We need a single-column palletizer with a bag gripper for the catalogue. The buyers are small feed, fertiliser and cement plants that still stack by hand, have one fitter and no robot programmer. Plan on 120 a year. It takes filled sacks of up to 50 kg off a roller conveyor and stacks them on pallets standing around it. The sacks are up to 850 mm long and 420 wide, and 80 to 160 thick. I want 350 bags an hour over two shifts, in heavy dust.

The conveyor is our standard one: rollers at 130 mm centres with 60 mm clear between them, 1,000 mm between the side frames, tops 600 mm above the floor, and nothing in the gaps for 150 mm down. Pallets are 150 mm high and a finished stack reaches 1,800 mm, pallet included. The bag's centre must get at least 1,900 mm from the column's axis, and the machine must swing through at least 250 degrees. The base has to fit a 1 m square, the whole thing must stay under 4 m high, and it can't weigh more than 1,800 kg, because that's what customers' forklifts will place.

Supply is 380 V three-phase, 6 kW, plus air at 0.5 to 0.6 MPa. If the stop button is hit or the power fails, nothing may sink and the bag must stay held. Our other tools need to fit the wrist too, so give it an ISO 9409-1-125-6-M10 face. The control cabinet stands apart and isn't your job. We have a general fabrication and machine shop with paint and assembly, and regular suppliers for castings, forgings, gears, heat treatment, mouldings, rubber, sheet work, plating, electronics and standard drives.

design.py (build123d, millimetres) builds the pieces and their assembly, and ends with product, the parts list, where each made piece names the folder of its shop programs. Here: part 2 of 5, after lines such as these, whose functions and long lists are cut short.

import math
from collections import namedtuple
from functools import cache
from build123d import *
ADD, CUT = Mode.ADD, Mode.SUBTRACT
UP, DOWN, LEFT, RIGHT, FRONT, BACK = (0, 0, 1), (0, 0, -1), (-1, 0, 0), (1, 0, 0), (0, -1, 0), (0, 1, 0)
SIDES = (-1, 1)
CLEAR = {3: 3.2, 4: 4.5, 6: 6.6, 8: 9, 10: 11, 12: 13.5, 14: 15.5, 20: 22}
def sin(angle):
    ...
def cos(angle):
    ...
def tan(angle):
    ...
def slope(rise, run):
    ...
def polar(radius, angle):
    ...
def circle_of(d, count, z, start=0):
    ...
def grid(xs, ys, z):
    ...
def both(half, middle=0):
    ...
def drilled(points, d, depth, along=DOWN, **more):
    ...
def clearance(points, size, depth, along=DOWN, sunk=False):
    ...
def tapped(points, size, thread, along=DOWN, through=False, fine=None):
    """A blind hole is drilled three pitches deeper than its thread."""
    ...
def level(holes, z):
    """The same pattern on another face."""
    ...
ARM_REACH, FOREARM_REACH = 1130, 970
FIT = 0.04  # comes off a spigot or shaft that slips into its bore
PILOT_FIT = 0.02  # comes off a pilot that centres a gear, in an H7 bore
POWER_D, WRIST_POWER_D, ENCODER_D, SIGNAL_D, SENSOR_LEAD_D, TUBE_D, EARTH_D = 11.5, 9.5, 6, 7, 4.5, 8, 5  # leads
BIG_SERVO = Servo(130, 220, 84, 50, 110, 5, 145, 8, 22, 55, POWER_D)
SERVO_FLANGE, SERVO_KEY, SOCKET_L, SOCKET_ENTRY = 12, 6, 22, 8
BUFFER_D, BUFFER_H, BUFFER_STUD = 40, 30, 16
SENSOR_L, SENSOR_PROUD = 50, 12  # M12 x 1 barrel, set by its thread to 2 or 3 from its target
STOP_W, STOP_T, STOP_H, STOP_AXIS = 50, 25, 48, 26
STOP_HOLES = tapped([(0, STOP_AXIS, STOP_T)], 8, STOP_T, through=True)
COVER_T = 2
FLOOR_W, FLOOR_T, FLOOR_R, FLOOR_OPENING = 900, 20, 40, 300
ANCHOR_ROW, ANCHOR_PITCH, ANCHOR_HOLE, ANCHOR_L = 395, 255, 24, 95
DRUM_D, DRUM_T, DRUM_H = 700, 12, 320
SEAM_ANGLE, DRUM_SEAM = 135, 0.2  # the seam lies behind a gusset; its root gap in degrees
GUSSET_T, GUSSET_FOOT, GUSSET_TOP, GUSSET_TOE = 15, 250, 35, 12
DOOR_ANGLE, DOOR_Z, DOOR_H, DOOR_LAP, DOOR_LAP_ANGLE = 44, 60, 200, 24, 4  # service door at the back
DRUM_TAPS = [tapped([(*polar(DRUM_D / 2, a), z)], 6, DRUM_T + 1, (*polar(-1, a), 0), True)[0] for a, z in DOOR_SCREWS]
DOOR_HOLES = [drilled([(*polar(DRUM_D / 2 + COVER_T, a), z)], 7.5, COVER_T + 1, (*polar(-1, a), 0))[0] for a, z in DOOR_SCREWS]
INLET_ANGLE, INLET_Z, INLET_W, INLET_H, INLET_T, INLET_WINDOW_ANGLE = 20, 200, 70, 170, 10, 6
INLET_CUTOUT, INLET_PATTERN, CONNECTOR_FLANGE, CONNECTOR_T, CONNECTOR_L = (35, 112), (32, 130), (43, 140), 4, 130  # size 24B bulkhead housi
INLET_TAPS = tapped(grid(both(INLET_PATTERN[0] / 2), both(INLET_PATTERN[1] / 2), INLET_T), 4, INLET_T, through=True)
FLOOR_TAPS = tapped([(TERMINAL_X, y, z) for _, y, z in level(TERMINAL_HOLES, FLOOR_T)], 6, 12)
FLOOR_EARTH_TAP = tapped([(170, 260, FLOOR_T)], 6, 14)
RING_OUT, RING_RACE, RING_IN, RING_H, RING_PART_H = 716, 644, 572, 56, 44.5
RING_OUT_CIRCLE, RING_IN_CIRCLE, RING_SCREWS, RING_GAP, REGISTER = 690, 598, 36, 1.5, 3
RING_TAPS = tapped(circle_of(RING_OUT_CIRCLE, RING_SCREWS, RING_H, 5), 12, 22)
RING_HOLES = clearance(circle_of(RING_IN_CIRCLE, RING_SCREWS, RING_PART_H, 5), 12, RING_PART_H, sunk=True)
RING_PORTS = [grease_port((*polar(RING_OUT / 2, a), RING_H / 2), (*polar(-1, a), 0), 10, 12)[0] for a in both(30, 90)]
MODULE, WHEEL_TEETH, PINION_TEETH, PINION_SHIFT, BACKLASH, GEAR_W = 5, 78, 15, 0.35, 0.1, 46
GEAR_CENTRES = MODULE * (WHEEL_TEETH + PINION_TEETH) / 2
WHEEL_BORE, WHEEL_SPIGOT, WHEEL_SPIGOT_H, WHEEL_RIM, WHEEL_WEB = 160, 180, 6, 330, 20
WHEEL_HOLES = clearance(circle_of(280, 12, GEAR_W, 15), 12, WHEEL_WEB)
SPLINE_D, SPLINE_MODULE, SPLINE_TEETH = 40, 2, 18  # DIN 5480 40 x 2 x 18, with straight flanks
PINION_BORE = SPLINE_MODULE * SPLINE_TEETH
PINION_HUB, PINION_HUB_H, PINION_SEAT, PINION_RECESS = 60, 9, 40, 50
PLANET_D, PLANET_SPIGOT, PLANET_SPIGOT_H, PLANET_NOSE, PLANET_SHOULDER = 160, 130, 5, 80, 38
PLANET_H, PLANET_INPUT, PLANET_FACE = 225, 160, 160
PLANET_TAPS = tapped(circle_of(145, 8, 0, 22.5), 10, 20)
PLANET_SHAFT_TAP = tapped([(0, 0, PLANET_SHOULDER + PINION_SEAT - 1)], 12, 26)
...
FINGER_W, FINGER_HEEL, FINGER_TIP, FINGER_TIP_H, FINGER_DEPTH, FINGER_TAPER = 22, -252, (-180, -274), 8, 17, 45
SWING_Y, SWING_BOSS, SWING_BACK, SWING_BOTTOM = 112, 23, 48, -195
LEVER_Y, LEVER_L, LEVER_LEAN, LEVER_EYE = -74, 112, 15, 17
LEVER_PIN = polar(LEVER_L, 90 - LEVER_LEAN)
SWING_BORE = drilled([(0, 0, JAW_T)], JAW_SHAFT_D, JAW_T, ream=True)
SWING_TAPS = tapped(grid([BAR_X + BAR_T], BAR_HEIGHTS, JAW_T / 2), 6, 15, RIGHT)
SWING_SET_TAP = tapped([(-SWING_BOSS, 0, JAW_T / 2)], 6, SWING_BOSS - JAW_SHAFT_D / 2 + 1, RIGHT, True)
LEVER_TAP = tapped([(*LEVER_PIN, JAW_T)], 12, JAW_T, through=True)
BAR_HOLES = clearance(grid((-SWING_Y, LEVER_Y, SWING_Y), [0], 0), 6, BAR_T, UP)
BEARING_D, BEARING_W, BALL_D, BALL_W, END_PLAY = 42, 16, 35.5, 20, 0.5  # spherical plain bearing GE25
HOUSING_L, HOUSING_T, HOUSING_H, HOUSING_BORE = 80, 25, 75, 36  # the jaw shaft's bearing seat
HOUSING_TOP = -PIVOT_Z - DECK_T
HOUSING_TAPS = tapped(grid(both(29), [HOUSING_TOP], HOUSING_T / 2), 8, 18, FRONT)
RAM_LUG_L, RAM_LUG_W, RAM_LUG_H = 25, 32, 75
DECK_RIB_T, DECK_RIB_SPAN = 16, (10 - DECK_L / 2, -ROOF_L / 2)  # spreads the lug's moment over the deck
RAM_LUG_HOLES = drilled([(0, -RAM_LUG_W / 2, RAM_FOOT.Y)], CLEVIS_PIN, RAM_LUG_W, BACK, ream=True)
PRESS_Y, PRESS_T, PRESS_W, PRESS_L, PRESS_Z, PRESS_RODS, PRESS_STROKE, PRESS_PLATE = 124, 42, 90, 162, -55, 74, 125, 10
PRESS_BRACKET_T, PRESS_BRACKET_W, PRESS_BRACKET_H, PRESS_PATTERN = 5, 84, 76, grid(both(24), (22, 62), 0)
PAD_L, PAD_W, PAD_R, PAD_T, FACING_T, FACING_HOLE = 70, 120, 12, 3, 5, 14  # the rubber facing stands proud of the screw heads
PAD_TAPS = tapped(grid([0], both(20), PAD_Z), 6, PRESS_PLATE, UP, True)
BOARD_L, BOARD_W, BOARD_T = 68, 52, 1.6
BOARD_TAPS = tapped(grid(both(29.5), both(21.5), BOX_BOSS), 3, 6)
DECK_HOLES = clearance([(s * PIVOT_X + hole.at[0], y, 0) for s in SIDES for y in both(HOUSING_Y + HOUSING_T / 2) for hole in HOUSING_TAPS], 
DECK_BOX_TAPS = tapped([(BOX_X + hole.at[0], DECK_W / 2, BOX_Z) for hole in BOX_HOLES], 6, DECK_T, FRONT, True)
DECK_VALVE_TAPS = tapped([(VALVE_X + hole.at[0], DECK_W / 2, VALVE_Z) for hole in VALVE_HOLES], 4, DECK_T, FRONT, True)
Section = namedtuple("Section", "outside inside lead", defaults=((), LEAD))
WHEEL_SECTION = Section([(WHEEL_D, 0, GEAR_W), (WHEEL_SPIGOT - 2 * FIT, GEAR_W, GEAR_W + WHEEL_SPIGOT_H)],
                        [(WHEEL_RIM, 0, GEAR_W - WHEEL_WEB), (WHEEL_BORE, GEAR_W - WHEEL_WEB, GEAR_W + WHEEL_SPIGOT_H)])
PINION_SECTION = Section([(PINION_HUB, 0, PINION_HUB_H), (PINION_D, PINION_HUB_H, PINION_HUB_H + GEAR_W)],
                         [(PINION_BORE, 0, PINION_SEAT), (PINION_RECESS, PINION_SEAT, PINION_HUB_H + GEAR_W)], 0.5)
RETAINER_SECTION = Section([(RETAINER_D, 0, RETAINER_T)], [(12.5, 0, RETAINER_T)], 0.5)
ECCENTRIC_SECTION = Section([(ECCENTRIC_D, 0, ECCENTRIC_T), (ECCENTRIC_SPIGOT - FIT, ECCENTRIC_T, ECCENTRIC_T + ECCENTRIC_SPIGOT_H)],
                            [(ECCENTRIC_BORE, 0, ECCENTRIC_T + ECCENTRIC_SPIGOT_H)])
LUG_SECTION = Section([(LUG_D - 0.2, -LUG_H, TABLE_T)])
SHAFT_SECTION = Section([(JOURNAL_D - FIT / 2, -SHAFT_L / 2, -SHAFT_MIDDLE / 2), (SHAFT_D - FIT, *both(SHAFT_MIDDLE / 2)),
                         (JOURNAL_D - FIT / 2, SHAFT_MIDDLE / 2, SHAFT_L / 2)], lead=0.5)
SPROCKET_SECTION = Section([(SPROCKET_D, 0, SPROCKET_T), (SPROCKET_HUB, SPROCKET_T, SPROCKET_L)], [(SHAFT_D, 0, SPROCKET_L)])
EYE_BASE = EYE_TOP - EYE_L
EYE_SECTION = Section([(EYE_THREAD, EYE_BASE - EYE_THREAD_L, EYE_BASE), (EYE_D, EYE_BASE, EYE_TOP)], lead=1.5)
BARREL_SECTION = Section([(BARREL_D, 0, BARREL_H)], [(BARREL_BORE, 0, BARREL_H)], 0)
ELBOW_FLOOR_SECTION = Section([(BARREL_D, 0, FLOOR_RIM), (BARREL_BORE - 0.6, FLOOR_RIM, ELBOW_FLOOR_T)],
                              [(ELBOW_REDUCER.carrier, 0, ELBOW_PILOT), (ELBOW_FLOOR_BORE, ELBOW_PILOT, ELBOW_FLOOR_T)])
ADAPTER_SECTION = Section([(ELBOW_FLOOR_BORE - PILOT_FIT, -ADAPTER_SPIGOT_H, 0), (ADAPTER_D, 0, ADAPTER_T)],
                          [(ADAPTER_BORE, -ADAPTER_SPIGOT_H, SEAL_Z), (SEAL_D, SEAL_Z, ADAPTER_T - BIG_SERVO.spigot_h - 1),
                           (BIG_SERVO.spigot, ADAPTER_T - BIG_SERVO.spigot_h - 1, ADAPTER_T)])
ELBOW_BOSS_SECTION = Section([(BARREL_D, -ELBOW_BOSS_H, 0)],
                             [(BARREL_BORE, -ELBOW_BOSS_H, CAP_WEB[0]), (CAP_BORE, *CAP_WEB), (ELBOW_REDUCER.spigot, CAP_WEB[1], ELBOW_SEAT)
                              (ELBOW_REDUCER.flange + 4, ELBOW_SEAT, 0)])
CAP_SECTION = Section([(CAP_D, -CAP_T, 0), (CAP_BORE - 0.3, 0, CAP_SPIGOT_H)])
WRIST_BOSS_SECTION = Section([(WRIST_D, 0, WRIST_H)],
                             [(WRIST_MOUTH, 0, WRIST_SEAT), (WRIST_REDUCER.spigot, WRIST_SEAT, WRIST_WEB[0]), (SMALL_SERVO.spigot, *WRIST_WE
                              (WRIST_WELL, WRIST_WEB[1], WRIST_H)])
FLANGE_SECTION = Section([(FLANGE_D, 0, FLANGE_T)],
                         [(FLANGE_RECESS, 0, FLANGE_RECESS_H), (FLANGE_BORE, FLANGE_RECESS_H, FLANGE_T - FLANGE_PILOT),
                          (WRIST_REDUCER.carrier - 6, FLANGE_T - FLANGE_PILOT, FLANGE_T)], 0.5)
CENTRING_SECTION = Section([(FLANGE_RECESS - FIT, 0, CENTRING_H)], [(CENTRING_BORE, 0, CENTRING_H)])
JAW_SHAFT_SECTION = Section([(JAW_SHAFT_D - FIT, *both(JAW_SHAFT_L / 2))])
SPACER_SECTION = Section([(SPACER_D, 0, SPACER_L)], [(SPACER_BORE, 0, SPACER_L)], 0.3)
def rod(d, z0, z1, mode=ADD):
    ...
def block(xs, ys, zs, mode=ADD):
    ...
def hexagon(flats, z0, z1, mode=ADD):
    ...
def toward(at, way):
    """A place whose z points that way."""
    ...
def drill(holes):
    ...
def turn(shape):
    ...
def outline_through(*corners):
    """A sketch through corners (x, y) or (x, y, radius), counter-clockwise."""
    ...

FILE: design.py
def gear_outline(teeth, shift):
    """Involute teeth of 20 degrees, the first on +x; they stand a little over the blank."""
    pitch_r = MODULE * teeth / 2
    base, root, tip = pitch_r * cos(20), pitch_r + MODULE * (shift - 1.25), pitch_r + MODULE * (shift + 1.05)

    def unrolled(r):
        pressure = math.acos(min(base / r, 1))
        return math.tan(pressure) - pressure

    def half(r):
        thickness = MODULE * (math.pi / 2 + 2 * shift * tan(20)) - BACKLASH
        return math.degrees(thickness / 2 / pitch_r + unrolled(pitch_r) - unrolled(r))

    start = max(base, root)
    radii = [start + (tip - start) * (k / 6) ** 1.5 for k in range(7)]
    with BuildSketch() as gear:
        with BuildLine() as tooth:
            for side in SIDES:
                Spline(*[polar(r, side * half(r)) for r in radii])
                if root < base:
                    Line(polar(root, side * half(base)), polar(base, side * half(base)))
            Line(polar(tip, -half(tip)), polar(tip, half(tip)))
            CenterArc((0, 0), root, half(start), 360 / teeth - 2 * half(start))
            add([edge.rotate(Axis.Z, 360 * k / teeth) for k in range(1, teeth) for edge in tooth.edges()])
        make_face()
        fillet(gear.vertices().filter_by(lambda corner: math.hypot(corner.X, corner.Y) < root + 0.01), 0.4 * MODULE)
    return gear.sketch


def spline_corners(play=0):
    """Corners of the 30 degree spline, whose teeth start inside the hub's bore."""
    middle = (SPLINE_D + PINION_BORE) / 4
    flank = [(r, math.pi * middle / SPLINE_TEETH / 2 + (middle - r) * tan(30) - play) for r in (PINION_BORE / 2 - 0.5, SPLINE_D / 2 - 10 * play)]
    tooth = [*[(r, -half) for r, half in flank], *reversed(flank)]
    return [tuple(Vector(corner).rotate(Axis.Z, 360 * k / SPLINE_TEETH))[:2] for k in range(SPLINE_TEETH) for corner in tooth]


def sprocket_gap(tip_d):
    """The +y flank of the gap on +x: its tip, where it leaves the roller seat, and the centre that it is struck from."""
    seat, outward = Vector(CHAIN_R, 0), Vector(*polar(1, 180 - SEAT_ANGLE / 2))
    centre = seat + outward * (ROLLER_SEAT + FLANK_R)
    corner = slope(centre.Y, centre.X) - math.degrees(math.acos((centre.length ** 2 + tip_d ** 2 / 4 - FLANK_R ** 2) / (centre.length * tip_d)))
    return Vector(*polar(tip_d / 2, corner)), seat + outward * ROLLER_SEAT, centre


def sprocket_outline(tip_d):
    tip, leaves, _ = sprocket_gap(tip_d)
    step, corner = 360 / SPROCKET_TEETH, slope(tip.Y, tip.X)
    with BuildSketch() as sprocket:
        with BuildLine() as gap:
            RadiusArc((tip.X, -tip.Y), (leaves.X, -leaves.Y), -FLANK_R)
            ThreePointArc((leaves.X, -leaves.Y), (CHAIN_R - ROLLER_SEAT, 0), leaves)
            RadiusArc(leaves, tip, -FLANK_R)
            CenterArc((0, 0), tip_d / 2, corner, step - 2 * corner)
            add([edge.rotate(Axis.Z, step * k) for k in range(1, SPROCKET_TEETH) for edge in gap.edges()])
        make_face()
    return sprocket.sketch


def shell(radius, thickness, z0, z1, start, angle, mode=ADD):
    """Part of a rolled plate, with its inside on that radius."""
    with BuildSketch(Plane.XZ.rotated((0, 0, start))) as wall:
        with Locations((radius + thickness / 2, (z0 + z1) / 2)):
            Rectangle(thickness, z1 - z0)
    revolve(wall.sketch, Axis.Z, angle, mode=mode)


def o_ring_groove(bore, z):
    shell((bore + O_RING_CORD - GROOVE_W) / 2, GROOVE_W, z, z + GROOVE_DEPTH, 0, 360, CUT)


def channel_outline(width, depth, thickness, radius):
    """A bent channel with its back on y = 0 and its legs toward -y."""
    out, inner = width / 2, width / 2 - thickness
    return outline_through((out, -depth), (out, 0, radius + thickness), (-out, 0, radius + thickness), (-out, -depth),
                           (-inner, -depth), (-inner, -thickness, radius), (inner, -thickness, radius), (inner, -depth))


# ---------------------------------------------------------------- pedestal and slew gears

def make_floor_plate():
    with BuildPart() as plate:
        with BuildSketch():
            RectangleRounded(FLOOR_W, FLOOR_W, FLOOR_R)
            Circle(FLOOR_OPENING / 2, mode=CUT)
            with PolarLocations(ANCHOR_ROW, 4), GridLocations(0, ANCHOR_PITCH, 1, 3):
                Circle(ANCHOR_HOLE / 2, mode=CUT)
        extrude(amount=FLOOR_T)
        drill(FLOOR_TAPS + FLOOR_EARTH_TAP)
    return plate.part


def make_drum():
    with BuildPart() as drum:
        shell(DRUM_D / 2 - DRUM_T, DRUM_T, 0, DRUM_H, SEAM_ANGLE, 360 - DRUM_SEAM)
        shell(DRUM_D / 2 - 2 * DRUM_T, 3 * DRUM_T, DOOR_Z, DOOR_Z + DOOR_H, 90 - DOOR_ANGLE / 2, DOOR_ANGLE, CUT)
        shell(DRUM_D / 2 - 2 * DRUM_T, 3 * DRUM_T, *both(INLET_CUTOUT[1] / 2, INLET_Z), INLET_ANGLE - INLET_WINDOW_ANGLE / 2, INLET_WINDOW_ANGLE, CUT)
        drill(DRUM_TAPS)
    return drum.part


def make_pedestal_door():
    with BuildPart() as door:
        shell(DRUM_D / 2, COVER_T, DOOR_Z - DOOR_LAP, DOOR_Z + DOOR_H + DOOR_LAP, 90 - DOOR_ANGLE / 2 - DOOR_LAP_ANGLE, DOOR_ANGLE + 2 * DOOR_LAP_ANGLE)
        drill(DOOR_HOLES)
    return door.part


def make_pedestal_gusset():
    with BuildPart() as gusset:
        extrude(outline_through((0, 0), (GUSSET_FOOT, 0), (GUSSET_FOOT, GUSSET_TOE), (GUSSET_TOP, DRUM_H), (0, DRUM_H)), GUSSET_T)
    return gusset.part


def make_pedestal_top():
    with BuildPart() as top:
        rod(TOP_D, 0, TOP_T - REGISTER)
        rod(TOP_REGISTER, 0, TOP_T)
        with BuildSketch() as opening:
            Circle(TOP_OPENING / 2)
            with Locations((0, SHELF_Y + TOP_OPENING / 2)):
                Rectangle(TOP_OPENING, TOP_OPENING, mode=CUT)
            fillet(opening.vertices().group_by(Axis.Y)[-1], 30)
        extrude(amount=TOP_T, mode=CUT)
        with Locations((ECCENTRICITY, GEAR_CENTRES)):
            rod(ECCENTRIC_SPIGOT, 0, TOP_T, CUT)
        drill(TOP_RING_TAPS + TOP_DRIVE_TAPS + TOP_SENSOR_TAPS + TOP_CLAMP_HOLES)
    return top.part


def make_connector_boss():
    with BuildPart() as boss:
        with BuildSketch():
            RectangleRounded(INLET_W, INLET_H, 8)
            RectangleRounded(*INLET_CUTOUT, 3, mode=CUT)
        extrude(amount=INLET_T)
        drill(INLET_TAPS)
    return boss.part


def eccentric_slot(angle):
    with BuildSketch() as slot:
        with BuildLine(mode=Mode.PRIVATE) as middle:
            CenterArc((0, 0), ECCENTRIC_SLOT_R, angle - ECCENTRIC_SWING, 2 * ECCENTRIC_SWING)
        SlotArc(middle.edge(), CLEAR[10])
    return slot.sketch


def make_eccentric_flange():
    with BuildPart() as flange:
        turn(ECCENTRIC_SECTION)
        with Locations((-ECCENTRICITY, 0)):
            rod(PLANET_SPIGOT, 0, PLANET_SPIGOT_H + 1, CUT)
        for angle in ECCENTRIC_SLOTS:
            extrude(eccentric_slot(angle), ECCENTRIC_T, dir=UP, mode=CUT)
        drill(ECCENTRIC_HOLES)
    return flange.part


def make_stop_block():
    with BuildPart() as stop:
        block(both(STOP_W / 2), (0, STOP_H), (0, STOP_T))
        drill(STOP_HOLES)
    return stop.part


def make_slew_pinion():
    with BuildPart() as pinion:
        turn(PINION_SECTION)
        extrude(gear_outline(PINION_TEETH, PINION_SHIFT), PINION_HUB_H + GEAR_W, dir=UP, mode=Mode.INTERSECT)
        extrude(outline_through(*spline_corners()), PINION_SEAT, mode=CUT)
    return pinion.part


def make_pinion_retainer():
    with BuildPart() as retainer:
        turn(RETAINER_SECTION)
    return retainer.part


def make_slew_wheel():
    with BuildPart() as wheel:
        turn(WHEEL_SECTION)
        drill(WHEEL_HOLES)
        extrude(gear_outline(WHEEL_TEETH, -PINION_SHIFT), GEAR_W + WHEEL_SPIGOT_H, dir=UP, mode=Mode.INTERSECT)
    return wheel.part


def make_slew_lug():
    with BuildPart() as lug:
        turn(LUG_SECTION)
    return lug.part


# ---------------------------------------------------------------- column

def make_turntable():
    with BuildPart() as table:
        rod(TABLE_D, REGISTER, TABLE_T)
        rod(TABLE_REGISTER, 0, TABLE_T)
        rod(WHEEL_SPIGOT, 0, TABLE_T, CUT)
        drill(TABLE_RING_HOLES + TABLE_WHEEL_TAPS + TABLE_LUG_HOLE + TABLE_STRIP_TAPS + TABLE_PLUG_TAPS + TABLE_EARTH_TAP + TABLE_CLAMP_HOLES)
    return table.part


def make_right_wall():
    with BuildPart() as wall:
        block((COLUMN_FRONT + WALL, COLUMN_BACK), (0, COLUMN_H), (0, WALL))
    return wall.part


def make_left_wall():
    with BuildPart() as wall:
        add(make_right_wall())
        drill(OUTLET_TAPS + LEFT_WALL_TAPS)
    return wall.part


def make_front_wall():
    with BuildPart() as wall:
        with BuildSketch():
            Rectangle(2 * INSIDE, WEB_H, align=(Align.CENTER, Align.MIN))
            with Locations((0, WEB_H)):
                RectangleRounded(WEB_NOTCH[0], 2 * WEB_NOTCH[1], 15, mode=CUT)
            with Locations(*grid(both(PARK_X), [PARK_HEIGHT], 0)):
                Circle(PARK_HOLE / 2, mode=CUT)
        extrude(amount=WALL)
        drill(WEB_SENSOR_TAPS + WEB_FEELER_TAPS)
    return wall.part


def make_back_wall():
    with BuildPart() as wall:
        with BuildSketch():
            Rectangle(2 * INSIDE, COLUMN_H, align=(Align.CENTER, Align.MIN))
            with Locations(*grid([0], HATCH_HEIGHTS, 0)):
                RectangleRounded(HATCH_W, HATCH_H, 40, mode=CUT)
        extrude(amount=WALL)
        drill(BACK_TAPS)
    return wall.part


def hatch_cover(width, height, pattern):
    with BuildPart() as cover:
        with BuildSketch():
            RectangleRounded(width + 2 * HATCH_LAP, height + 2 * HATCH_LAP, HATCH_LAP / 2)
            with Locations(*pattern):
                Circle(CLEAR[6] / 2, mode=CUT)
        extrude(amount=COVER_T)
    return cover.part


def make_back_cover():
    return hatch_cover(HATCH_W, HATCH_H, HATCH_PATTERN)


def make_column_rib():
    with BuildPart() as rib:
        with BuildSketch() as outline:
            Rectangle(2 * INSIDE, RIB_DEPTH)
            chamfer(outline.vertices().group_by(Axis.Y)[0], 10)  # clears the corner welds
            SlotOverall(3 * RIB_HOLE, RIB_HOLE, mode=CUT)  # cable way
        extrude(amount=WALL)
    return rib.part


def make_lead_guard():
    with BuildPart() as guard:
        extrude(channel_outline(GUARD_W, GUARD_DEPTH, COVER_T, GUARD_R), GUARD_L)
    return guard.part


def make_lift_stop():
    """Long enough to lie across a rib."""
    with BuildPart() as stop:
        block(both(STOP_W / 2), (0, STOP_H), (0, LIFT_STOP_L))
        drill(LIFT_STOP_TAP)
    return stop.part


def make_edge_strip():
    with BuildPart() as strip:
        block(both(EDGE_W / 2), both(WALL / 2), (0, COLUMN_H))
    return strip.part


def make_rail_seat():
    with BuildPart() as seat:
        block(both(SEAT_W / 2), (0, SEAT_L), (0, SEAT_H + SEAT_SHOULDER))
        block((-RAIL_W / 2, SEAT_W), (0, SEAT_L), (SEAT_H, SEAT_STOCK), CUT)
        drill(SEAT_TAPS)
    return seat.part


def make_head_post():
    with BuildPart() as post:
        block(both(SEAT_W / 2), (-HEAD_POST_L, 0), (0, SEAT_H))
        drill(HEAD_POST_TAP)
    return post.part


def make_weight_guide():
    with BuildPart() as guide:
        block(both(GUIDE_W / 2), both(GUIDE_W / 2), (0, COLUMN_H))
        drill(GUIDE_END_TAP)
    return guide.part


def make_lifting_ear():
    with BuildPart() as ear:
        with BuildSketch():
            add(outline_through((0, -EAR_H / 2), (EAR_L, -EAR_H / 4, 14), (EAR_L, EAR_H / 4, 14), (0, EAR_H / 2)))
            with Locations((EAR_L / 2 - 2, 0)):
                Circle(EAR_HOLE / 2, mode=CUT)
        extrude(amount=EAR_T)
    return ear.part


def bellows_folds(length):
    """Centres of the folds (y, z) from the fixed end to the carriage, and the heading of the cloth before and after each."""
    mid, pleated = BELLOWS_R + BELLOWS_T / 2, length - 2 * BELLOWS_RISER
    rise = pleated / (2 * PLEATS)
    depth = math.sqrt(PLEAT_SIDE ** 2 - rise ** 2) - 2 * mid
    back, flap = BELLOWS_BACK - mid, BELLOWS_R + BELLOWS_T
    centres = [(back, flap), *[(back - depth * (k % 2), BELLOWS_RISER + k * rise) for k in range(2 * PLEATS + 1)], (back, length - flap)]
    lean = slope(depth, rise) + math.degrees(math.asin(2 * mid / math.hypot(depth, rise)))
    return centres, [0, 90, *[90 + lean, 90 - lean] * PLEATS, 90, 180]


def bellows(length):
    centres, headings = bellows_folds(length)
    mid, ends = BELLOWS_R + BELLOWS_T / 2, []
    with BuildPart() as cloth:
        with BuildSketch(Plane.YZ):
            with BuildLine():
                for off in both(BELLOWS_T / 2):
                    first = last = Vector(COLUMN_FRONT, BELLOWS_T / 2 - off)
                    lines = []
                    for centre, before, after in zip(centres, headings, headings[1:]):
                        reach = math.copysign(mid, after - before) + off
                        arc = [Vector(centre) + Vector(polar(reach, heading - 90)) for heading in (before, (before + after) / 2, after)]
                        lines += [Edge.make_line(last, arc[0]), Edge.make_three_point_arc(*arc)]
                        last = arc[2]
                    ends.append((first, Vector(FACE_Y, last.Y)))
                    add([*lines, Edge.make_line(last, ends[-1][1])])
                for across in zip(*ends):
                    Line(*across)
            make_face()
        extrude(amount=CARRIAGE_W / 2, both=True)
        drill(clearance(grid(STRIP_SCREWS, [FIXED_STRIP_Y], BELLOWS_T) + grid(STRIP_SCREWS, [MOVING_STRIP_Y], length), 6, BELLOWS_T))
    return cloth.part


def make_lower_bellows():
    return bellows(LOWER_BELLOWS_L)


def make_upper_bellows():
    return bellows(UPPER_BELLOWS_L)


def make_bellows_strip():
    with BuildPart() as strip:
        with BuildSketch():
            Rectangle(CARRIAGE_W, STRIP_W)
            with Locations(*grid(STRIP_SCREWS, [0], 0)):
                Circle(CLEAR[6] / 2, mode=CUT)
        extrude(amount=STRIP_T)
    return strip.part


# ---------------------------------------------------------------- head and counterweight

def make_head_plate():
    with BuildPart() as plate:
        with BuildSketch():
            with Locations((0, (COLUMN_FRONT + COLUMN_BACK) / 2)):
                Rectangle(COLUMN_W, COLUMN_BACK - COLUMN_FRONT)
            with GridLocations(2 * CHAIN_X, 2 * CHAIN_R, 2, 2):
                RectangleRounded(*CHAIN_SLOT, 10, mode=CUT)
        extrude(amount=HEAD_T)
        drill(HEAD_HOLES + HEAD_GEARBOX_HOLES + HEAD_PILLOW_TAPS + HEAD_STRIP_TAPS)
    return plate.part


def make_bearing_stand():
    with BuildPart() as stand:
        with BuildSketch(Plane.YZ), Locations((0, STAND_STOCK / 2)):
            RectangleRounded(STAND_W, STAND_STOCK, STAND_R)
            Rectangle(STAND_W - 2 * STAND_WALL, STAND_STOCK - 2 * STAND_WALL, mode=CUT)
        extrude(amount=STAND_L / 2, both=True)
        block(both(STAND_L), both(STAND_W), (STAND_H, STAND_STOCK), CUT)  # milled to the gearbox's centre height
        drill(STAND_HOLES)
    return stand.part


def make_sprocket_shaft():
    with BuildPart() as shaft:
        turn(SHAFT_SECTION)
        with BuildSketch(Plane.YZ.offset(SHAFT_D / 2 - KEY_SUNK)):
            SlotOverall(DRIVE_KEY_L, KEY_W, rotation=90)
            with Locations(*grid([0], KEY_PLACES, 0)):
                SlotOverall(KEY_L, KEY_W, rotation=90)
        extrude(amount=KEY_H, mode=CUT)
    return shaft.part


def make_sprocket():
    with BuildPart() as sprocket:
        turn(SPROCKET_SECTION)
        extrude(sprocket_outline(SPROCKET_D + 1), SPROCKET_L, dir=UP, mode=Mode.INTERSECT)
        block((0, SHAFT_D / 2 + KEYWAY_DEPTH), both(KEY_W / 2), (0, SPROCKET_L), CUT)
        drill(SPROCKET_TAPS)
    return sprocket.part


def make_chain_anchor():
    with BuildPart() as anchor:
        turn(EYE_SECTION)
        rod(EYE_D, EYE_BASE - EYE_RELIEF_L, EYE_BASE, CUT)
        rod(EYE_RELIEF, EYE_BASE - EYE_RELIEF_L, EYE_BASE)  # thread relief
        drill(EYE_HOLES)
    return anchor.part


def feeler_line():
    """Corners (y, z) of the strip's middle, from the foot's end to the tip."""
    corners = [(FEELER_ROOT - FEELER_FOOT, 0), (FEELER_ROOT, 0), *[(y, FEELER_RISE) for y in FEELER_SHOE]]
    line = [Vector(y, z + FEELER_T / 2) for y, z in corners]
    return [*line, line[-1] + Vector(*polar(FEELER_TIP, -FEELER_LEAD_IN))]


def make_chain_feeler():
    """As the taut chain holds it."""
    with BuildPart() as feeler:
        with BuildSketch(Plane.YZ):
            with BuildLine():
                FilletPolyline(*feeler_line(), radius=FEELER_R + FEELER_T / 2)
            trace(line_width=FEELER_T)
        extrude(amount=FEELER_W / 2, both=True)
        drill(FEELER_HOLES)
    return feeler.part


def weight_outline():
    inner, outer = WEIGHT_W / 2 - WEIGHT_NOTCH[0], WEIGHT_W / 2
    half = [(inner, 0), (inner, WEIGHT_NOTCH[1], 10), (outer, WEIGHT_NOTCH[1]), (outer, WEIGHT_DEPTH)]
    return outline_through(*half, *[(-x, *rest) for x, *rest in reversed(half)])


def make_weight_slab():
    with BuildPart() as slab:
        extrude(weight_outline(), SLAB_T)
        drill(SLAB_HOLES)
    return slab.part


def make_weight_end_plate():
    with BuildPart() as plate:
        extrude(weight_outline(), END_PLATE_T)
        drill(END_PLATE_HOLES)
    return plate.part

def make_weight_shoe():
    with BuildPart() as shoe:
        block((SHOE_GRIP - SHOE_L, SHOE_GRIP), both(SHOE_W / 2), (0, SHOE_T))
        block((-SHOE_END_PLAY, SHOE_GRIP), both(GUIDE_W / 2 + SHOE_PLAY), (0, SHOE_T), CUT)
        drill(SHOE_HOLES + SHOE_RELIEFS)
    return shoe.part


# ---------------------------------------------------------------- carriage and fixed arm

def make_carriage_plate():
    with BuildPart() as plate:
        block(both(CARRIAGE_W / 2), (0, CARRIAGE_H), (0, CARRIAGE_T))
        for side, shoulder in zip(SIDES, BLOCK_SHOULDERS):
            block((shoulder, side * CARRIAGE_W), (0, CARRIAGE_H), (0, REGISTER), CUT)  # seats of the guide blocks
        drill(CARRIAGE_BLOCK_HOLES + CARRIAGE_HANGER_HOLES + CARRIAGE_CLAMP_HOLES + CARRIAGE_EDGE_TAPS)
    return plate.part


def make_anchor_block():
    with BuildPart() as hanger:
        block(both(HANGER_W / 2), (0, HANGER_DEPTH), (-HANGER_H, 0))
        drill(HANGER_TAPS + HANGER_EYE_TAP)
    return hanger.part


def make_striker():
    with BuildPart() as striker:
        block(both(STRIKER_W / 2), (0, STRIKER_L), both(STRIKER_W / 2))
    return striker.part


def arm_side_outline():
    length = ARM_L + ARM_BEVEL / 2
    return outline_through((0, ARM_ROOT[0]), (0, ARM_ROOT[1]), (-length, ARM_ROOT[1] - length * tan(ARM_FALL)), (-length, ARM_ROOT[0] + length * tan(ARM_RISE)))


def arm_side(side):
    with BuildPart() as plate:
        extrude(arm_side_outline(), ARM_T)
        split(bisect_by=Plane((-ARM_L, 0, ARM_T / 2), z_dir=(cos(ARM_MEETS), 0, side * sin(ARM_MEETS))))  # bevelled to lie on the barrel
    return plate.part


def make_arm_right_side():
    return arm_side(1)


def make_arm_left_side():
    with BuildPart() as plate:
        add(arm_side(-1))
        drill(ARM_SIDE_TAPS)
    return plate.part


def arm_flange_outline(lean):
    """The top or bottom plate, from the carriage to the barrel."""
    barrel = (ARM_SPAN - BARREL_D / 2) / cos(lean) + BARREL_D / 2
    with BuildSketch() as outline:
        with Locations((0, -ARM_T * tan(lean))):
            Rectangle(ARM_W - 2 * ARM_T, barrel, align=(Align.CENTER, Align.MAX))
        with Locations((0, -barrel)):
            Circle(BARREL_D / 2, mode=CUT)
    return outline.sketch


def make_arm_top():
    with BuildPart() as plate:
        extrude(arm_flange_outline(ARM_FALL), ARM_T)
        drill(ARM_BRACKET_TAPS + ARM_CLIP_TAPS)
    return plate.part


def make_arm_bottom():
    with BuildPart() as plate:
        with BuildSketch():
            add(arm_flange_outline(ARM_RISE))
            with Locations((0, ARM_HATCH_Y)):
                RectangleRounded(ARM_HATCH_W, ARM_HATCH_L, 25, mode=CUT)
        extrude(amount=ARM_T)
        drill(ARM_BOTTOM_TAPS)
    return plate.part


def make_arm_cover():
    return hatch_cover(ARM_HATCH_W, ARM_HATCH_L, ARM_HATCH_PATTERN)


def make_lower_gusset():
    rise = KNEE_L * tan(ARM_RISE)
    with BuildPart() as gusset:
        extrude(outline_through((0, 0), (-KNEE_L, rise), (-KNEE_L, rise - TOE), (-TOE, -KNEE_H), (0, -KNEE_H)), ARM_T)
    return gusset.part


def make_side_gusset():
    with BuildPart() as gusset:
        extrude(outline_through((0, 0), (0, -WING_L), (TOE, -WING_L), (WING_W, -TOE), (WING_W, 0)), ARM_T)
    return gusset.part


def drag_bracket(length):
    """An angle: the tab lies on x = 0, the long leg runs to -x on y = 0."""
    with BuildPart() as angle:
        extrude(outline_through((0, 0, ANGLE_R + ANGLE_T), (0, ANGLE_TAB), (-ANGLE_T, ANGLE_TAB), (-ANGLE_T, ANGLE_T, ANGLE_R), (-length, ANGLE_T), (-length, 0)),
                ANGLE_H / 2, both=True)
        drill(clearance(grid([0], ANGLE_SCREWS, 0), 6, ANGLE_T, LEFT) + clearance([(DRAG_W / 2 - length + x, 0, 0) for x in DRAG_SCREWS], 6, ANGLE_T, BACK))
    return angle.part


def make_fixed_drag_bracket():
    return drag_bracket(FIXED_ANGLE_L)


def make_moving_drag_bracket():
    return drag_bracket(MOVING_ANGLE_L)


def make_conduit_bracket():
    with BuildPart() as bracket:
        with BuildSketch(Plane((0, -BRACKET_L / 2, BRACKET_H / 2), x_dir=UP, z_dir=RIGHT)):
            add(channel_outline(BRACKET_H, BRACKET_L, ANGLE_T, ANGLE_R))
        extrude(amount=BRACKET_W / 2, both=True)
        drill(clearance(BRACKET_SCREWS, 6, ANGLE_T, UP) + drilled([(0, 0, BRACKET_H)], CONDUIT.thread + 0.5, ANGLE_T))
    return bracket.part


# ---------------------------------------------------------------- elbow, forearm and wrist

def make_elbow_housing():
    with BuildPart() as housing:
        turn(BARREL_SECTION)
    return housing.part


def make_elbow_floor():
    with BuildPart() as floor:
        turn(ELBOW_FLOOR_SECTION)
        for z in O_RING_GROOVES:
            o_ring_groove(O_RING_BORE, z)
        drill(ELBOW_FLOOR_HOLES + ELBOW_FLOOR_TAPS + ELBOW_OUTLET)
    return floor.part


def make_elbow_adapter():
    with BuildPart() as adapter:
        turn(ADAPTER_SECTION)
        drill(ADAPTER_HOLES + ADAPTER_TAPS)
    return adapter.part


def make_elbow_boss():
    with BuildPart() as boss:
        turn(ELBOW_BOSS_SECTION)
        drill(ELBOW_BOSS_TAPS + ELBOW_COVER_TAPS + CAP_TAPS)
    return boss.part


def make_grease_cap():
    with BuildPart() as cap:
        turn(CAP_SECTION)
        o_ring_groove(CAP_O_RING, -GROOVE_DEPTH)
        drill(CAP_HOLES + CAP_PORT)
    return cap.part


def make_elbow_cover():
    with BuildPart() as cover:
        rod(BARREL_D, 0, ELBOW_COVER_T)
        drill(clearance(level(ELBOW_COVER_TAPS, ELBOW_COVER_T), 6, ELBOW_COVER_T))
    return cover.part


def make_wrist_boss():
    with BuildPart() as boss:
        turn(WRIST_BOSS_SECTION)
        drill(WRIST_REDUCER_TAPS + WRIST_MOTOR_TAPS + WRIST_PORT)
    return boss.part


def forearm_half_width(x):
    return SIDE_ROOT.Y + FOREARM_T / 2 + (x - SIDE_ROOT.X) * tan(FOREARM_TAPER)


def forearm_outline():
    root, tip = forearm_half_width(0), forearm_half_width(FOREARM_REACH)
    with BuildSketch() as outline:
        Polygon((0, -root), (FOREARM_REACH, -tip), (FOREARM_REACH, tip), (0, root), align=None)
        Circle(BARREL_D / 2, mode=CUT)
        with Locations((FOREARM_REACH, 0)):
            Circle(WRIST_D / 2, mode=CUT)
    return outline.sketch


def make_forearm_top():
    with BuildPart() as plate:
        extrude(forearm_outline(), FOREARM_T)
        drill(FOREARM_BRACKET_TAPS + FOREARM_CLIP_TAPS)
    return plate.part


def make_forearm_bottom():
    with BuildPart() as plate:
        extrude(forearm_outline(), FOREARM_T)
        drill(drilled([(BARREL_D, 0, FOREARM_T)], VENT_D, FOREARM_T))
    return plate.part


def make_forearm_side():
    half = FOREARM_T / 2
    root, tip = (half * tan(mitre) for mitre in SIDE_MITRES)
    with BuildPart() as bar:
        extrude(outline_through((-root, -half), (SIDE_RUN.length - tip, -half), (SIDE_RUN.length + tip, half), (root, half)), FOREARM_WEB / 2, both=True)
    return bar.part


def make_tool_flange():
    with BuildPart() as flange:
        turn(FLANGE_SECTION)
        drill(FLANGE_TAPS + FLANGE_HOLES + FLANGE_DOWEL)
    return flange.part


def make_centring_ring():
    with BuildPart() as ring:
        turn(CENTRING_SECTION)
    return ring.part


# ---------------------------------------------------------------- gripper

def deck_windows():
    """A hand hole, and ways for the two levers and the two press cylinders."""
    with BuildSketch() as windows:
        RectangleRounded(*DECK_OPENING, 30)
        with PolarLocations(0, 2):
            with Locations((PIVOT_X - 8, LEVER_Y)):
                RectangleRounded(124, JAW_T + 8, 4)
            with Locations((0, PRESS_Y)):
                RectangleRounded(PRESS_T + 2, PRESS_W + 2, 3)
    return windows.sketch


def make_gripper_deck():
    step = SKIRT_END - SKIRT_MIDDLE
    with BuildPart() as deck:
        with BuildSketch(Plane.YZ):
            add(channel_outline(DECK_W, SKIRT_END, DECK_T, DECK_R))
        extrude(amount=DECK_L / 2, both=True)
        with BuildSketch(Plane.XZ):
            Polygon((-SKIRT_STEP, -SKIRT_END), (SKIRT_STEP, -SKIRT_END), (SKIRT_STEP - step, -SKIRT_MIDDLE), (step - SKIRT_STEP, -SKIRT_MIDDLE), align=None)
        extrude(amount=DECK_W, both=True, mode=CUT)
        extrude(deck_windows(), -DECK_T, mode=CUT)
        drill(DECK_HOLES + DECK_BOX_TAPS + DECK_VALVE_TAPS)
    return deck.part


def make_bridge_arch():
    foot, top, under = ARCH_FOOT / 2, ARCH_TOP / 2, BRIDGE_H - ARCH_W
    with BuildPart() as arch:
        extrude(outline_through((foot, 0), (top, BRIDGE_H, ARCH_R), (-top, BRIDGE_H, ARCH_R), (-foot, 0),
                                (ARCH_W - foot, 0), (ARCH_W - top, under, 8), (top - ARCH_W, under, 8), (foot - ARCH_W, 0)), ARCH_T)
    return arch.part


def make_bridge_side():
    with BuildPart() as cheek:
        with BuildSketch():
            with Locations((0, CHEEK_H / 2)):
                Rectangle(ROOF_L, CHEEK_H)
                with GridLocations(CHEEK_PITCH, 0, 4, 1):
                    RectangleRounded(*CHEEK_SLOT, 5, mode=CUT)
            with Locations(*grid([0], CHEEK_HOLE_HEIGHTS, 0)):
                Circle(CHEEK_HOLE / 2, mode=CUT)
        extrude(amount=CHEEK_T)
    return cheek.part


def make_bridge_top():
    with BuildPart() as roof:
        with BuildSketch():
            Rectangle(ROOF_L, ROOF_W)
            RectangleRounded(*ROOF_WINDOW, 20, mode=CUT)
        extrude(amount=ROOF_T)
        drill(ROOF_TAPS + ROOF_DOWELS)
    return roof.part


def make_mount_plate():
    with BuildPart() as mount:
        with BuildSketch():
            RectangleRounded(MOUNT_L, ROOF_W, 8)
            Circle(CENTRING_BORE / 2, mode=CUT)
        extrude(amount=MOUNT_T)
        rod(FLANGE_RECESS, MOUNT_T - MOUNT_RECESS_H, MOUNT_T, CUT)
        drill(MOUNT_HOLES + MOUNT_DOWELS)
    return mount.part


def make_deck_stringer():
    with BuildPart() as stringer:
        block(both(STRINGER_L / 2), both(STRINGER_T / 2), (-STRINGER_H, 0))
    return stringer.part


def make_press_bracket():
    with BuildPart() as bracket:
        with BuildSketch():
            Rectangle(PRESS_BRACKET_W, PRESS_BRACKET_H, align=(Align.CENTER, Align.MIN))
            with Locations(*PRESS_PATTERN):
                Circle(CLEAR[6] / 2, mode=CUT)
        extrude(amount=PRESS_BRACKET_T)
    return bracket.part


def pad_layer(thickness, hole):
    with BuildPart() as pad:
        with BuildSketch():
            RectangleRounded(PAD_L, PAD_W, PAD_R)
            with Locations(*level(PAD_TAPS, 0)):
                Circle(hole / 2, mode=CUT)
        extrude(amount=thickness)
    return pad.part


def make_press_pad():
    return pad_layer(PAD_T, CLEAR[6])


def make_pad_facing():
    return pad_layer(FACING_T, FACING_HOLE)


def make_deck_rib():
    with BuildPart() as rib:
        block(DECK_RIB_SPAN, both(RAM_LUG_W / 2), (0, DECK_RIB_T))
    return rib.part


def make_cylinder_lug():
    with BuildPart() as lug:
        block(both(RAM_LUG_L / 2), both(RAM_LUG_W / 2), (DECK_RIB_T, RAM_LUG_H))
        drill(RAM_LUG_HOLES)
    return lug.part


def make_bearing_seat():
    with BuildPart() as seat:
        block(both(HOUSING_L / 2), (HOUSING_TOP - HOUSING_H, HOUSING_TOP), (0, HOUSING_T))
        rod(HOUSING_BORE, 0, HOUSING_T, CUT)
        rod(BEARING_D, 0, BEARING_W, CUT)
        drill(HOUSING_TAPS)
    return seat.part


def make_jaw_shaft():
    with BuildPart() as shaft:
        turn(JAW_SHAFT_SECTION)
    return shaft.part


def swing_outline(*top):
    """The plate that hangs from the jaw shaft and lies against the backs of both finger bars."""
    inner = BAR_X + BAR_T
    return outline_through((inner, SWING_BOTTOM), (SWING_BACK, SWING_BOTTOM, 20), (SWING_BACK, -30, 40), *top,
                           (-SWING_BOSS, -18, 20), (inner, POST_TOP + 8, 6))


def make_swing_arm():
    with BuildPart() as arm:
        extrude(swing_outline((18, SWING_BOSS, 20), (-SWING_BOSS, SWING_BOSS, 16)), JAW_T)
        drill(SWING_BORE + SWING_TAPS + SWING_SET_TAP)
    return arm.part


def make_jaw_lever():
    x, top = LEVER_PIN[0], LEVER_PIN[1] + LEVER_EYE
    with BuildPart() as lever:
        extrude(swing_outline((x + LEVER_EYE, top, 15), (x - LEVER_EYE + 2, top, 15)), JAW_T)
        drill(SWING_BORE + SWING_TAPS + LEVER_TAP)
    return lever.part


def make_finger_bar():
    with BuildPart() as bar:
        block(both(BAR_L / 2), both(BAR_H / 2), (0, BAR_T))
        drill(BAR_HOLES)
    return bar.part


def make_finger_post():
    with BuildPart() as post:
        block(both(POST_W / 2), both(POST_W / 2), (-POST_L, 0))
    return post.part


def make_finger():
    top, back, (tip_x, tip_z) = BAR_HEIGHTS[1] - BAR_H / 2, BAR_X + FINGER_W, FINGER_TIP
    fall = (FINGER_HEEL - tip_z) / (back - tip_x)
    with BuildPart() as finger:
        extrude(outline_through((back, top), (BAR_X, top), (BAR_X, FINGER_HEEL - FINGER_W * fall + FINGER_DEPTH, 5),
                                (tip_x + FINGER_TAPER, tip_z + FINGER_TAPER * fall + FINGER_DEPTH, 40), (tip_x, tip_z + FINGER_TIP_H, 3),
                                (tip_x, tip_z, 3), (back, FINGER_HEEL, 18)), JAW_T)
    return finger.part


def make_eye_spacer():
    with BuildPart() as spacer:
        turn(SPACER_SECTION)
    return spacer.part


def make_gripper_board():
    with BuildPart() as board:
        block(both(BOARD_L / 2), both(BOARD_W / 2), (0, BOARD_T))
        drill(clearance(level(BOARD_TAPS, BOARD_T), 3, BOARD_T))
    return board.part


# ---------------------------------------------------------------- standard parts

CAP_HEAD = {3: (5.5, 2.5), 4: (7, 3), 6: (10, 5), 8: (13, 6), 10: (16, 8), 12: (18, 10)}  # diameter, key
HEX_HEAD = {6: (10, 4), 8: (13, 5.3), 10: (16, 6.4), 12: (18, 7.5), 14: (21, 8.8)}  # flats, height


@cache
def cap_screw(size, length):
    head, key = CAP_HEAD[size]
    with BuildPart() as screw:
        turn(Section([(size, -length, 0), (head, 0, size)], lead=0))
        hexagon(key, 0.45 * size, size, CUT)
    return screw.part


@cache
def hex_bolt(size, length):
    with BuildPart() as bolt:
        hexagon(HEX_HEAD[size][0], 0, HEX_HEAD[size][1])
        rod(size, -length, 0)
    return bolt.part


@cache
def button_screw(length):
    with BuildPart() as screw:
        with BuildSketch(Plane.XZ):
            with BuildLine():
                Polyline((2.4, 3.3), (0, 3.3), (0, -length), (3, -length), (3, 0), (5.25, 0), (5.25, 0.5))
                RadiusArc((5.25, 0.5), (2.4, 3.3), -5.6)
            make_face()
        revolve(axis=Axis.Z)
        hexagon(4, 1.2, 3.3, CUT)
    return screw.part


def set_screw(size, length):
    with BuildPart() as screw:
        turn(Section([(size, -length, 0)], lead=0.6))
        hexagon(size / 2, -0.4 * length, 0, CUT)
    return screw.part


def shoulder_screw(d, length, size, thread_l):
    with BuildPart() as screw:
        turn(Section([(size, -length - thread_l, -length), (d - FIT, -length, 0), (1.5 * d, 0, d / 2 + 2)], lead=0.3))
        hexagon(d / 2, d / 4, d, CUT)
    return screw.part


def nut(size, flats, height):
    with BuildPart() as body:
        hexagon(flats, 0, height)
        rod(size, 0, height, CUT)
    return body.part


def sleeve(d, bore, z0, z1, lead=0):
    """A washer, dowel, stud or plain ring."""
    with BuildPart() as body:
        turn(Section([(d, z0, z1)], [(bore, z0, z1)] if bore else (), lead))
    return body.part


def parallel_key(length):
    with BuildPart() as key:
        with BuildSketch(Plane.YZ):
            SlotOverall(length - 0.2, KEY_W - 0.02, rotation=90)
        extrude(amount=KEY_H)
    return key.part


def o_ring(bore):
    with BuildPart() as ring:
        Torus((bore + O_RING_CORD) / 2, O_RING_CORD / 2)
    return ring.part


def make_grease_nipple():
    with BuildPart() as nipple:
        turn(Section([(10, -5.5, 0), (4.5, 0, 6.5), (6.5, 6.5, 10.5)], lead=0.5))
        hexagon(11, 0, 3)
    return nipple.part


def make_shaft_seal():
    with BuildPart() as seal:
        turn(Section([(SEAL_D + 0.25, 0, SEAL_T)], [(SEAL_D - 5, 0, SEAL_T - 2), (ELBOW_REDUCER.sleeve, SEAL_T - 2, SEAL_T)], 0.3))
    return seal.part


def make_jaw_bearing():
    with BuildPart() as ring:
        turn(Section([(BEARING_D + 0.02, *both(BEARING_W / 2))], lead=0.5))
        Sphere(BALL_D / 2 + 0.03, mode=CUT)
    return ring.part


def make_jaw_bearing_ball():
    with BuildPart() as ball:
        Sphere(BALL_D / 2)
        rod(BALL_D + 1, *both(BALL_W / 2), Mode.INTERSECT)
        rod(JAW_SHAFT_D, *both(BALL_W), CUT)
    return ball.part


def make_buffer():
    with BuildPart() as buffer:
        turn(Section([(8, -BUFFER_STUD, 0), (BUFFER_D, 0, BUFFER_H)]))
    return buffer.part


def make_sensor():
    with BuildPart() as sensor:
        rod(12, SENSOR_PROUD - SENSOR_L, SENSOR_PROUD)
        hexagon(17, 0, 4)
        rod(SENSOR_LEAD_D + 0.2, SENSOR_PROUD - SENSOR_L, SENSOR_PROUD - SENSOR_L + SOCKET_ENTRY, CUT)
    return sensor.part


# ---------------------------------------------------------------- bought drives and guides

@cache
def servo_case(m):
    """Flange on z = 0, body upward, power and encoder sockets toward +y."""
    with BuildPart() as case:
        with BuildSketch():
            RectangleRounded(m.frame, m.frame, m.frame / 10)
        extrude(amount=SERVO_FLANGE)
        with BuildSketch():
            Circle(0.485 * m.frame)
            with PolarLocations(0, 2, angular_range=180):
                RectangleRounded(m.frame, 0.62 * m.frame, 3)
            with PolarLocations(m.frame / 2, 4), GridLocations(0, m.frame / 7, 1, 4):
                Rectangle(6, m.frame / 20, mode=CUT)  # cooling ribs
        extrude(amount=m.length)
        turn(Section([(m.spigot - PILOT_FIT, -m.spigot_h, 1), (m.cap_d, 1, m.length + m.cap_h)]))
        for x, lead in zip(both(m.frame / 6), (m.lead, ENCODER_D)):
            with Locations(toward((x, m.frame / 2 + SOCKET_L, m.length - 22), FRONT)):
                rod(m.frame / 5, 0, m.frame / 2 + SOCKET_L)
                rod(lead + 0.2, 0, SOCKET_ENTRY, CUT)
        rod(m.shaft + 8.1, -m.spigot_h, m.length - 10, CUT)
        rod(0.55 * m.frame + 1, 24.9, 0.65 * m.length + 0.1, CUT)
        drill(clearance(circle_of(m.circle, 4, SERVO_FLANGE, 45), m.screw, SERVO_FLANGE))
    return case.part


def shaft_tap(m):
    return tapped([(0, 0, -m.shaft_l)], m.screw, 2.5 * m.screw, UP)


@cache
def servo_rotor(m):
    with BuildPart() as rotor:
        turn(Section([(m.shaft, -m.shaft_l, -m.spigot_h), (m.shaft + 8, -m.spigot_h, 25), (0.55 * m.frame, 25, 0.65 * m.length),
                      (m.shaft + 8, 0.65 * m.length, m.length - 12)], lead=0.5))
        block((0, m.shaft / 2 + 2.5), both(SERVO_KEY / 2), (3 - m.shaft_l, -m.spigot_h - 6))
        drill(shaft_tap(m))
    return rotor.part


def motor_socket(m):
    """The keyed bore of a gearbox's input, with the motor's flange on z = 0."""
    rod(m.shaft, -m.shaft_l - 1, 0, CUT)
    block((0, m.shaft / 2 + 2.8), both(SERVO_KEY / 2), (-m.shaft_l, 0), CUT)


def make_ring_inner():
    with BuildPart() as ring:
        turn(Section([(RING_RACE - RING_GAP, 0, 20), (RING_RACE + 16, 20, 36), (RING_RACE - RING_GAP, 36, RING_PART_H)], [(RING_IN, 0, RING_PART_H)]))
        drill(RING_HOLES)
    return ring.part


def make_ring_outer():
    with BuildPart() as ring:
        turn(Section([(RING_OUT, RING_H - RING_PART_H, RING_H)],
                     [(RING_RACE + RING_GAP, RING_H - RING_PART_H, 19.95), (RING_RACE + 16.2, 19.95, 36.05), (RING_RACE + RING_GAP, 36.05, RING_H)]))
        drill(RING_TAPS + RING_PORTS)
    return ring.part


PLANET_MOTOR = Plane((0, -PLANET_FACE, -PLANET_INPUT), x_dir=RIGHT, z_dir=FRONT).location


def make_planet_case():
    half = BIG_SERVO.frame / 2
    with BuildPart() as case:
        turn(Section([(PLANET_D, half - PLANET_INPUT, 0), (PLANET_SPIGOT - FIT, 0, PLANET_SPIGOT_H), (PLANET_NOSE, PLANET_SPIGOT_H, PLANET_SHOULDER - 3)]))
        block(both(half), (-PLANET_FACE, half), (-PLANET_H, half - PLANET_INPUT))
        rod(55.1, -PLANET_INPUT - 21, PLANET_SHOULDER, CUT)
        rod(121, -80.1, -29.9, CUT)
        with Locations(PLANET_MOTOR):
            rod(BIG_SERVO.spigot, -BIG_SERVO.spigot_h - 1, 0, CUT)
            rod(36.1, -PLANET_FACE, 0, CUT)
            rod(61, -95.1, -74.9, CUT)
        drill(PLANET_TAPS + motor_taps(PLANET_MOTOR))
    return case.part


def motor_taps(place):
    return tapped([tuple((place * Pos(p)).position) for p in circle_of(BIG_SERVO.circle, 4, 0, 45)], BIG_SERVO.screw, 15, tuple(-place.z_axis.direction))


def make_planet_output():
    end = PLANET_SHAFT_TAP[0].at[2]
    with BuildPart() as shaft:
        turn(Section([(55, -PLANET_INPUT - 20, -80), (120, -80, -30), (55, -30, PLANET_SHOULDER)], lead=0.5))
        extrude(outline_through(*spline_corners(PILOT_FIT)), end)
        drill(PLANET_SHAFT_TAP)
    return shaft.part


def make_planet_input():
    with BuildPart() as shaft:
        turn(Section([(36, 28.5 - PLANET_FACE, -95), (60, -95, -75), (36, -75, -BIG_SERVO.spigot_h)], lead=0.5))
        motor_socket(BIG_SERVO)
    return shaft.part


WORM_MOTOR = Plane((0, WORM_FLANGE, WORM_AXIS + WORM_CENTRES), x_dir=RIGHT, z_dir=BACK).location

def make_worm_case():
    half, worm_z = WORM_W / 2, WORM_AXIS + WORM_CENTRES
    with BuildPart() as case:
        block(both(half), both(WORM_AXIS), (0, WORM_H))
        fillet(case.edges().filter_by(Axis.Y), 8)
        for side in SIDES:
            with Locations(*[(0, 0, z) for z in range(88, 200, 14)]):
                block(both(half), (side * (WORM_AXIS - 9), side * WORM_AXIS), (0, 9), CUT)  # cooling fins
            block((side * (half - 10), side * half), both(WORM_AXIS - 22), (32, WORM_H - 22), CUT)
        with Locations(toward((0, 0, worm_z), FRONT)):
            rod(112, 0, WORM_AXIS + 4)  # the worm's bearing boss and its cap
            rod(76, WORM_AXIS - 2, WORM_AXIS + 4, CUT)
        drill(drilled([(x, -WORM_AXIS, z) for x in both(61) for z in (64, worm_z + 24)], 13, 20, BACK))
        with Locations(WORM_MOTOR):
            rod(108, -40, 0)
            block(both(BIG_SERVO.frame / 2), both(BIG_SERVO.frame / 2), (-22, 0))
            rod(BIG_SERVO.spigot, -BIG_SERVO.spigot_h - 1, 0, CUT)
            rod(40.1, -WORM_FLANGE - 111, 0, CUT)
            rod(WORM_D + 1, -WORM_FLANGE - 55.1, 55.1 - WORM_FLANGE, CUT)
        with Locations(toward((0, 0, WORM_AXIS), RIGHT)):
            rod(170, -half, half)
            rod(65.1, -half, half, CUT)
            rod(184, -20.1, 20.1, CUT)
        drill(WORM_TAPS + motor_taps(WORM_MOTOR))
    return case.part


def make_worm_wheel():
    with BuildPart() as wheel:
        turn(Section([(65, -WORM_HUB / 2, -20), (180, -20, 20), (65, 20, WORM_HUB / 2)], [(SHAFT_D, *both(WORM_HUB / 2))]))
        Torus(WORM_CENTRES, WORM_D / 2 + 0.4, mode=CUT)  # throat
        block((0, SHAFT_D / 2 + KEYWAY_DEPTH), both(KEY_W / 2), both(WORM_HUB), CUT)
    return wheel.part


def make_worm():
    with BuildPart() as worm:
        turn(Section([(40, -WORM_FLANGE - 110, -WORM_FLANGE - 55), (WORM_D, *both(55, -WORM_FLANGE)), (40, 55 - WORM_FLANGE, -BIG_SERVO.spigot_h)], lead=0.5))
        motor_socket(BIG_SERVO)
    return worm.part


def reducer_case(r, taps):
    """The carrier's face lies on z = 0 and the case below it."""
    seat = -r.nose - r.flange_t
    with BuildPart() as case:
        turn(Section([(r.spigot - PILOT_FIT, -r.length, seat), (r.flange, seat, -r.nose), (r.spigot - 1, -r.nose, -6)],
                     [(r.sleeve + 1, -r.length, 7.9 - r.length), (r.carrier + 0.1, 7.9 - r.length, -40.05),
                      (r.carrier + 7, -40.05, -27.95), (r.carrier + 0.1, -27.95, -6)], 0.5))
        drill(clearance(level(taps, -r.nose), taps[0].tap, r.flange_t))
    return case.part


def reducer_carrier(r, taps, pilot, bore_to):
    with BuildPart() as carrier:
        turn(Section([(r.carrier, 8 - r.length, -40), (r.carrier + 6, -40, -28), (r.carrier, -28, -4), (pilot - PILOT_FIT, -4, 0)], lead=0.5))
        rod(r.sleeve + 1, -r.length, bore_to, CUT)
        drill(taps)
    return carrier.part


def gear_hole(r, m):
    return clearance([(0, 0, -r.gear_l)], m.screw, r.gear_l, UP, True)


def input_gear(r, m):
    """It slips on the motor's keyed shaft, and a bolt through its middle draws it home."""
    with BuildPart() as gear:
        turn(Section([(r.gear, -r.gear_l, -m.shaft_l - 8), (r.sleeve, -m.shaft_l - 8, -m.spigot_h)], lead=0.5))
        motor_socket(m)
        drill(gear_hole(r, m))
    return gear.part


def make_pillow_housing():
    with BuildPart() as housing:
        with BuildSketch():
            RectangleRounded(PILLOW_W, PILLOW_L, 16)
        extrude(amount=PILLOW_FOOT)
        with BuildSketch(Plane.YZ):
            with Locations((0, PILLOW_AXIS)):
                Circle(48.8)
            Polygon((-54, 9), (54, 9), (48, PILLOW_AXIS), (-48, PILLOW_AXIS), align=None)
        extrude(amount=17.5, both=True)
        rod(7, PILLOW_AXIS, PILLOW_AXIS + 57)  # grease nipple
        with Locations(toward((0, 0, PILLOW_AXIS), RIGHT)):
            rod(PILLOW_RING + 0.1, -30, 30, CUT)
            rod(62.1, -6.1, 6.1, CUT)
            for side in SIDES:
                rod(76, side * 10.5, side * 30, CUT)
        drill(drilled(grid([0], both(PILLOW_BOLTS / 2), PILLOW_FOOT), 17, PILLOW_FOOT))
    return housing.part


def make_pillow_ring():
    with BuildPart() as ring:
        turn(Section([(PILLOW_RING, -19, -6), (62, -6, 6), (PILLOW_RING, 6, 30.2)], [(JOURNAL_D, -19, 30.2)], 0.5))
        drill(PILLOW_TAPS)
    return ring.part
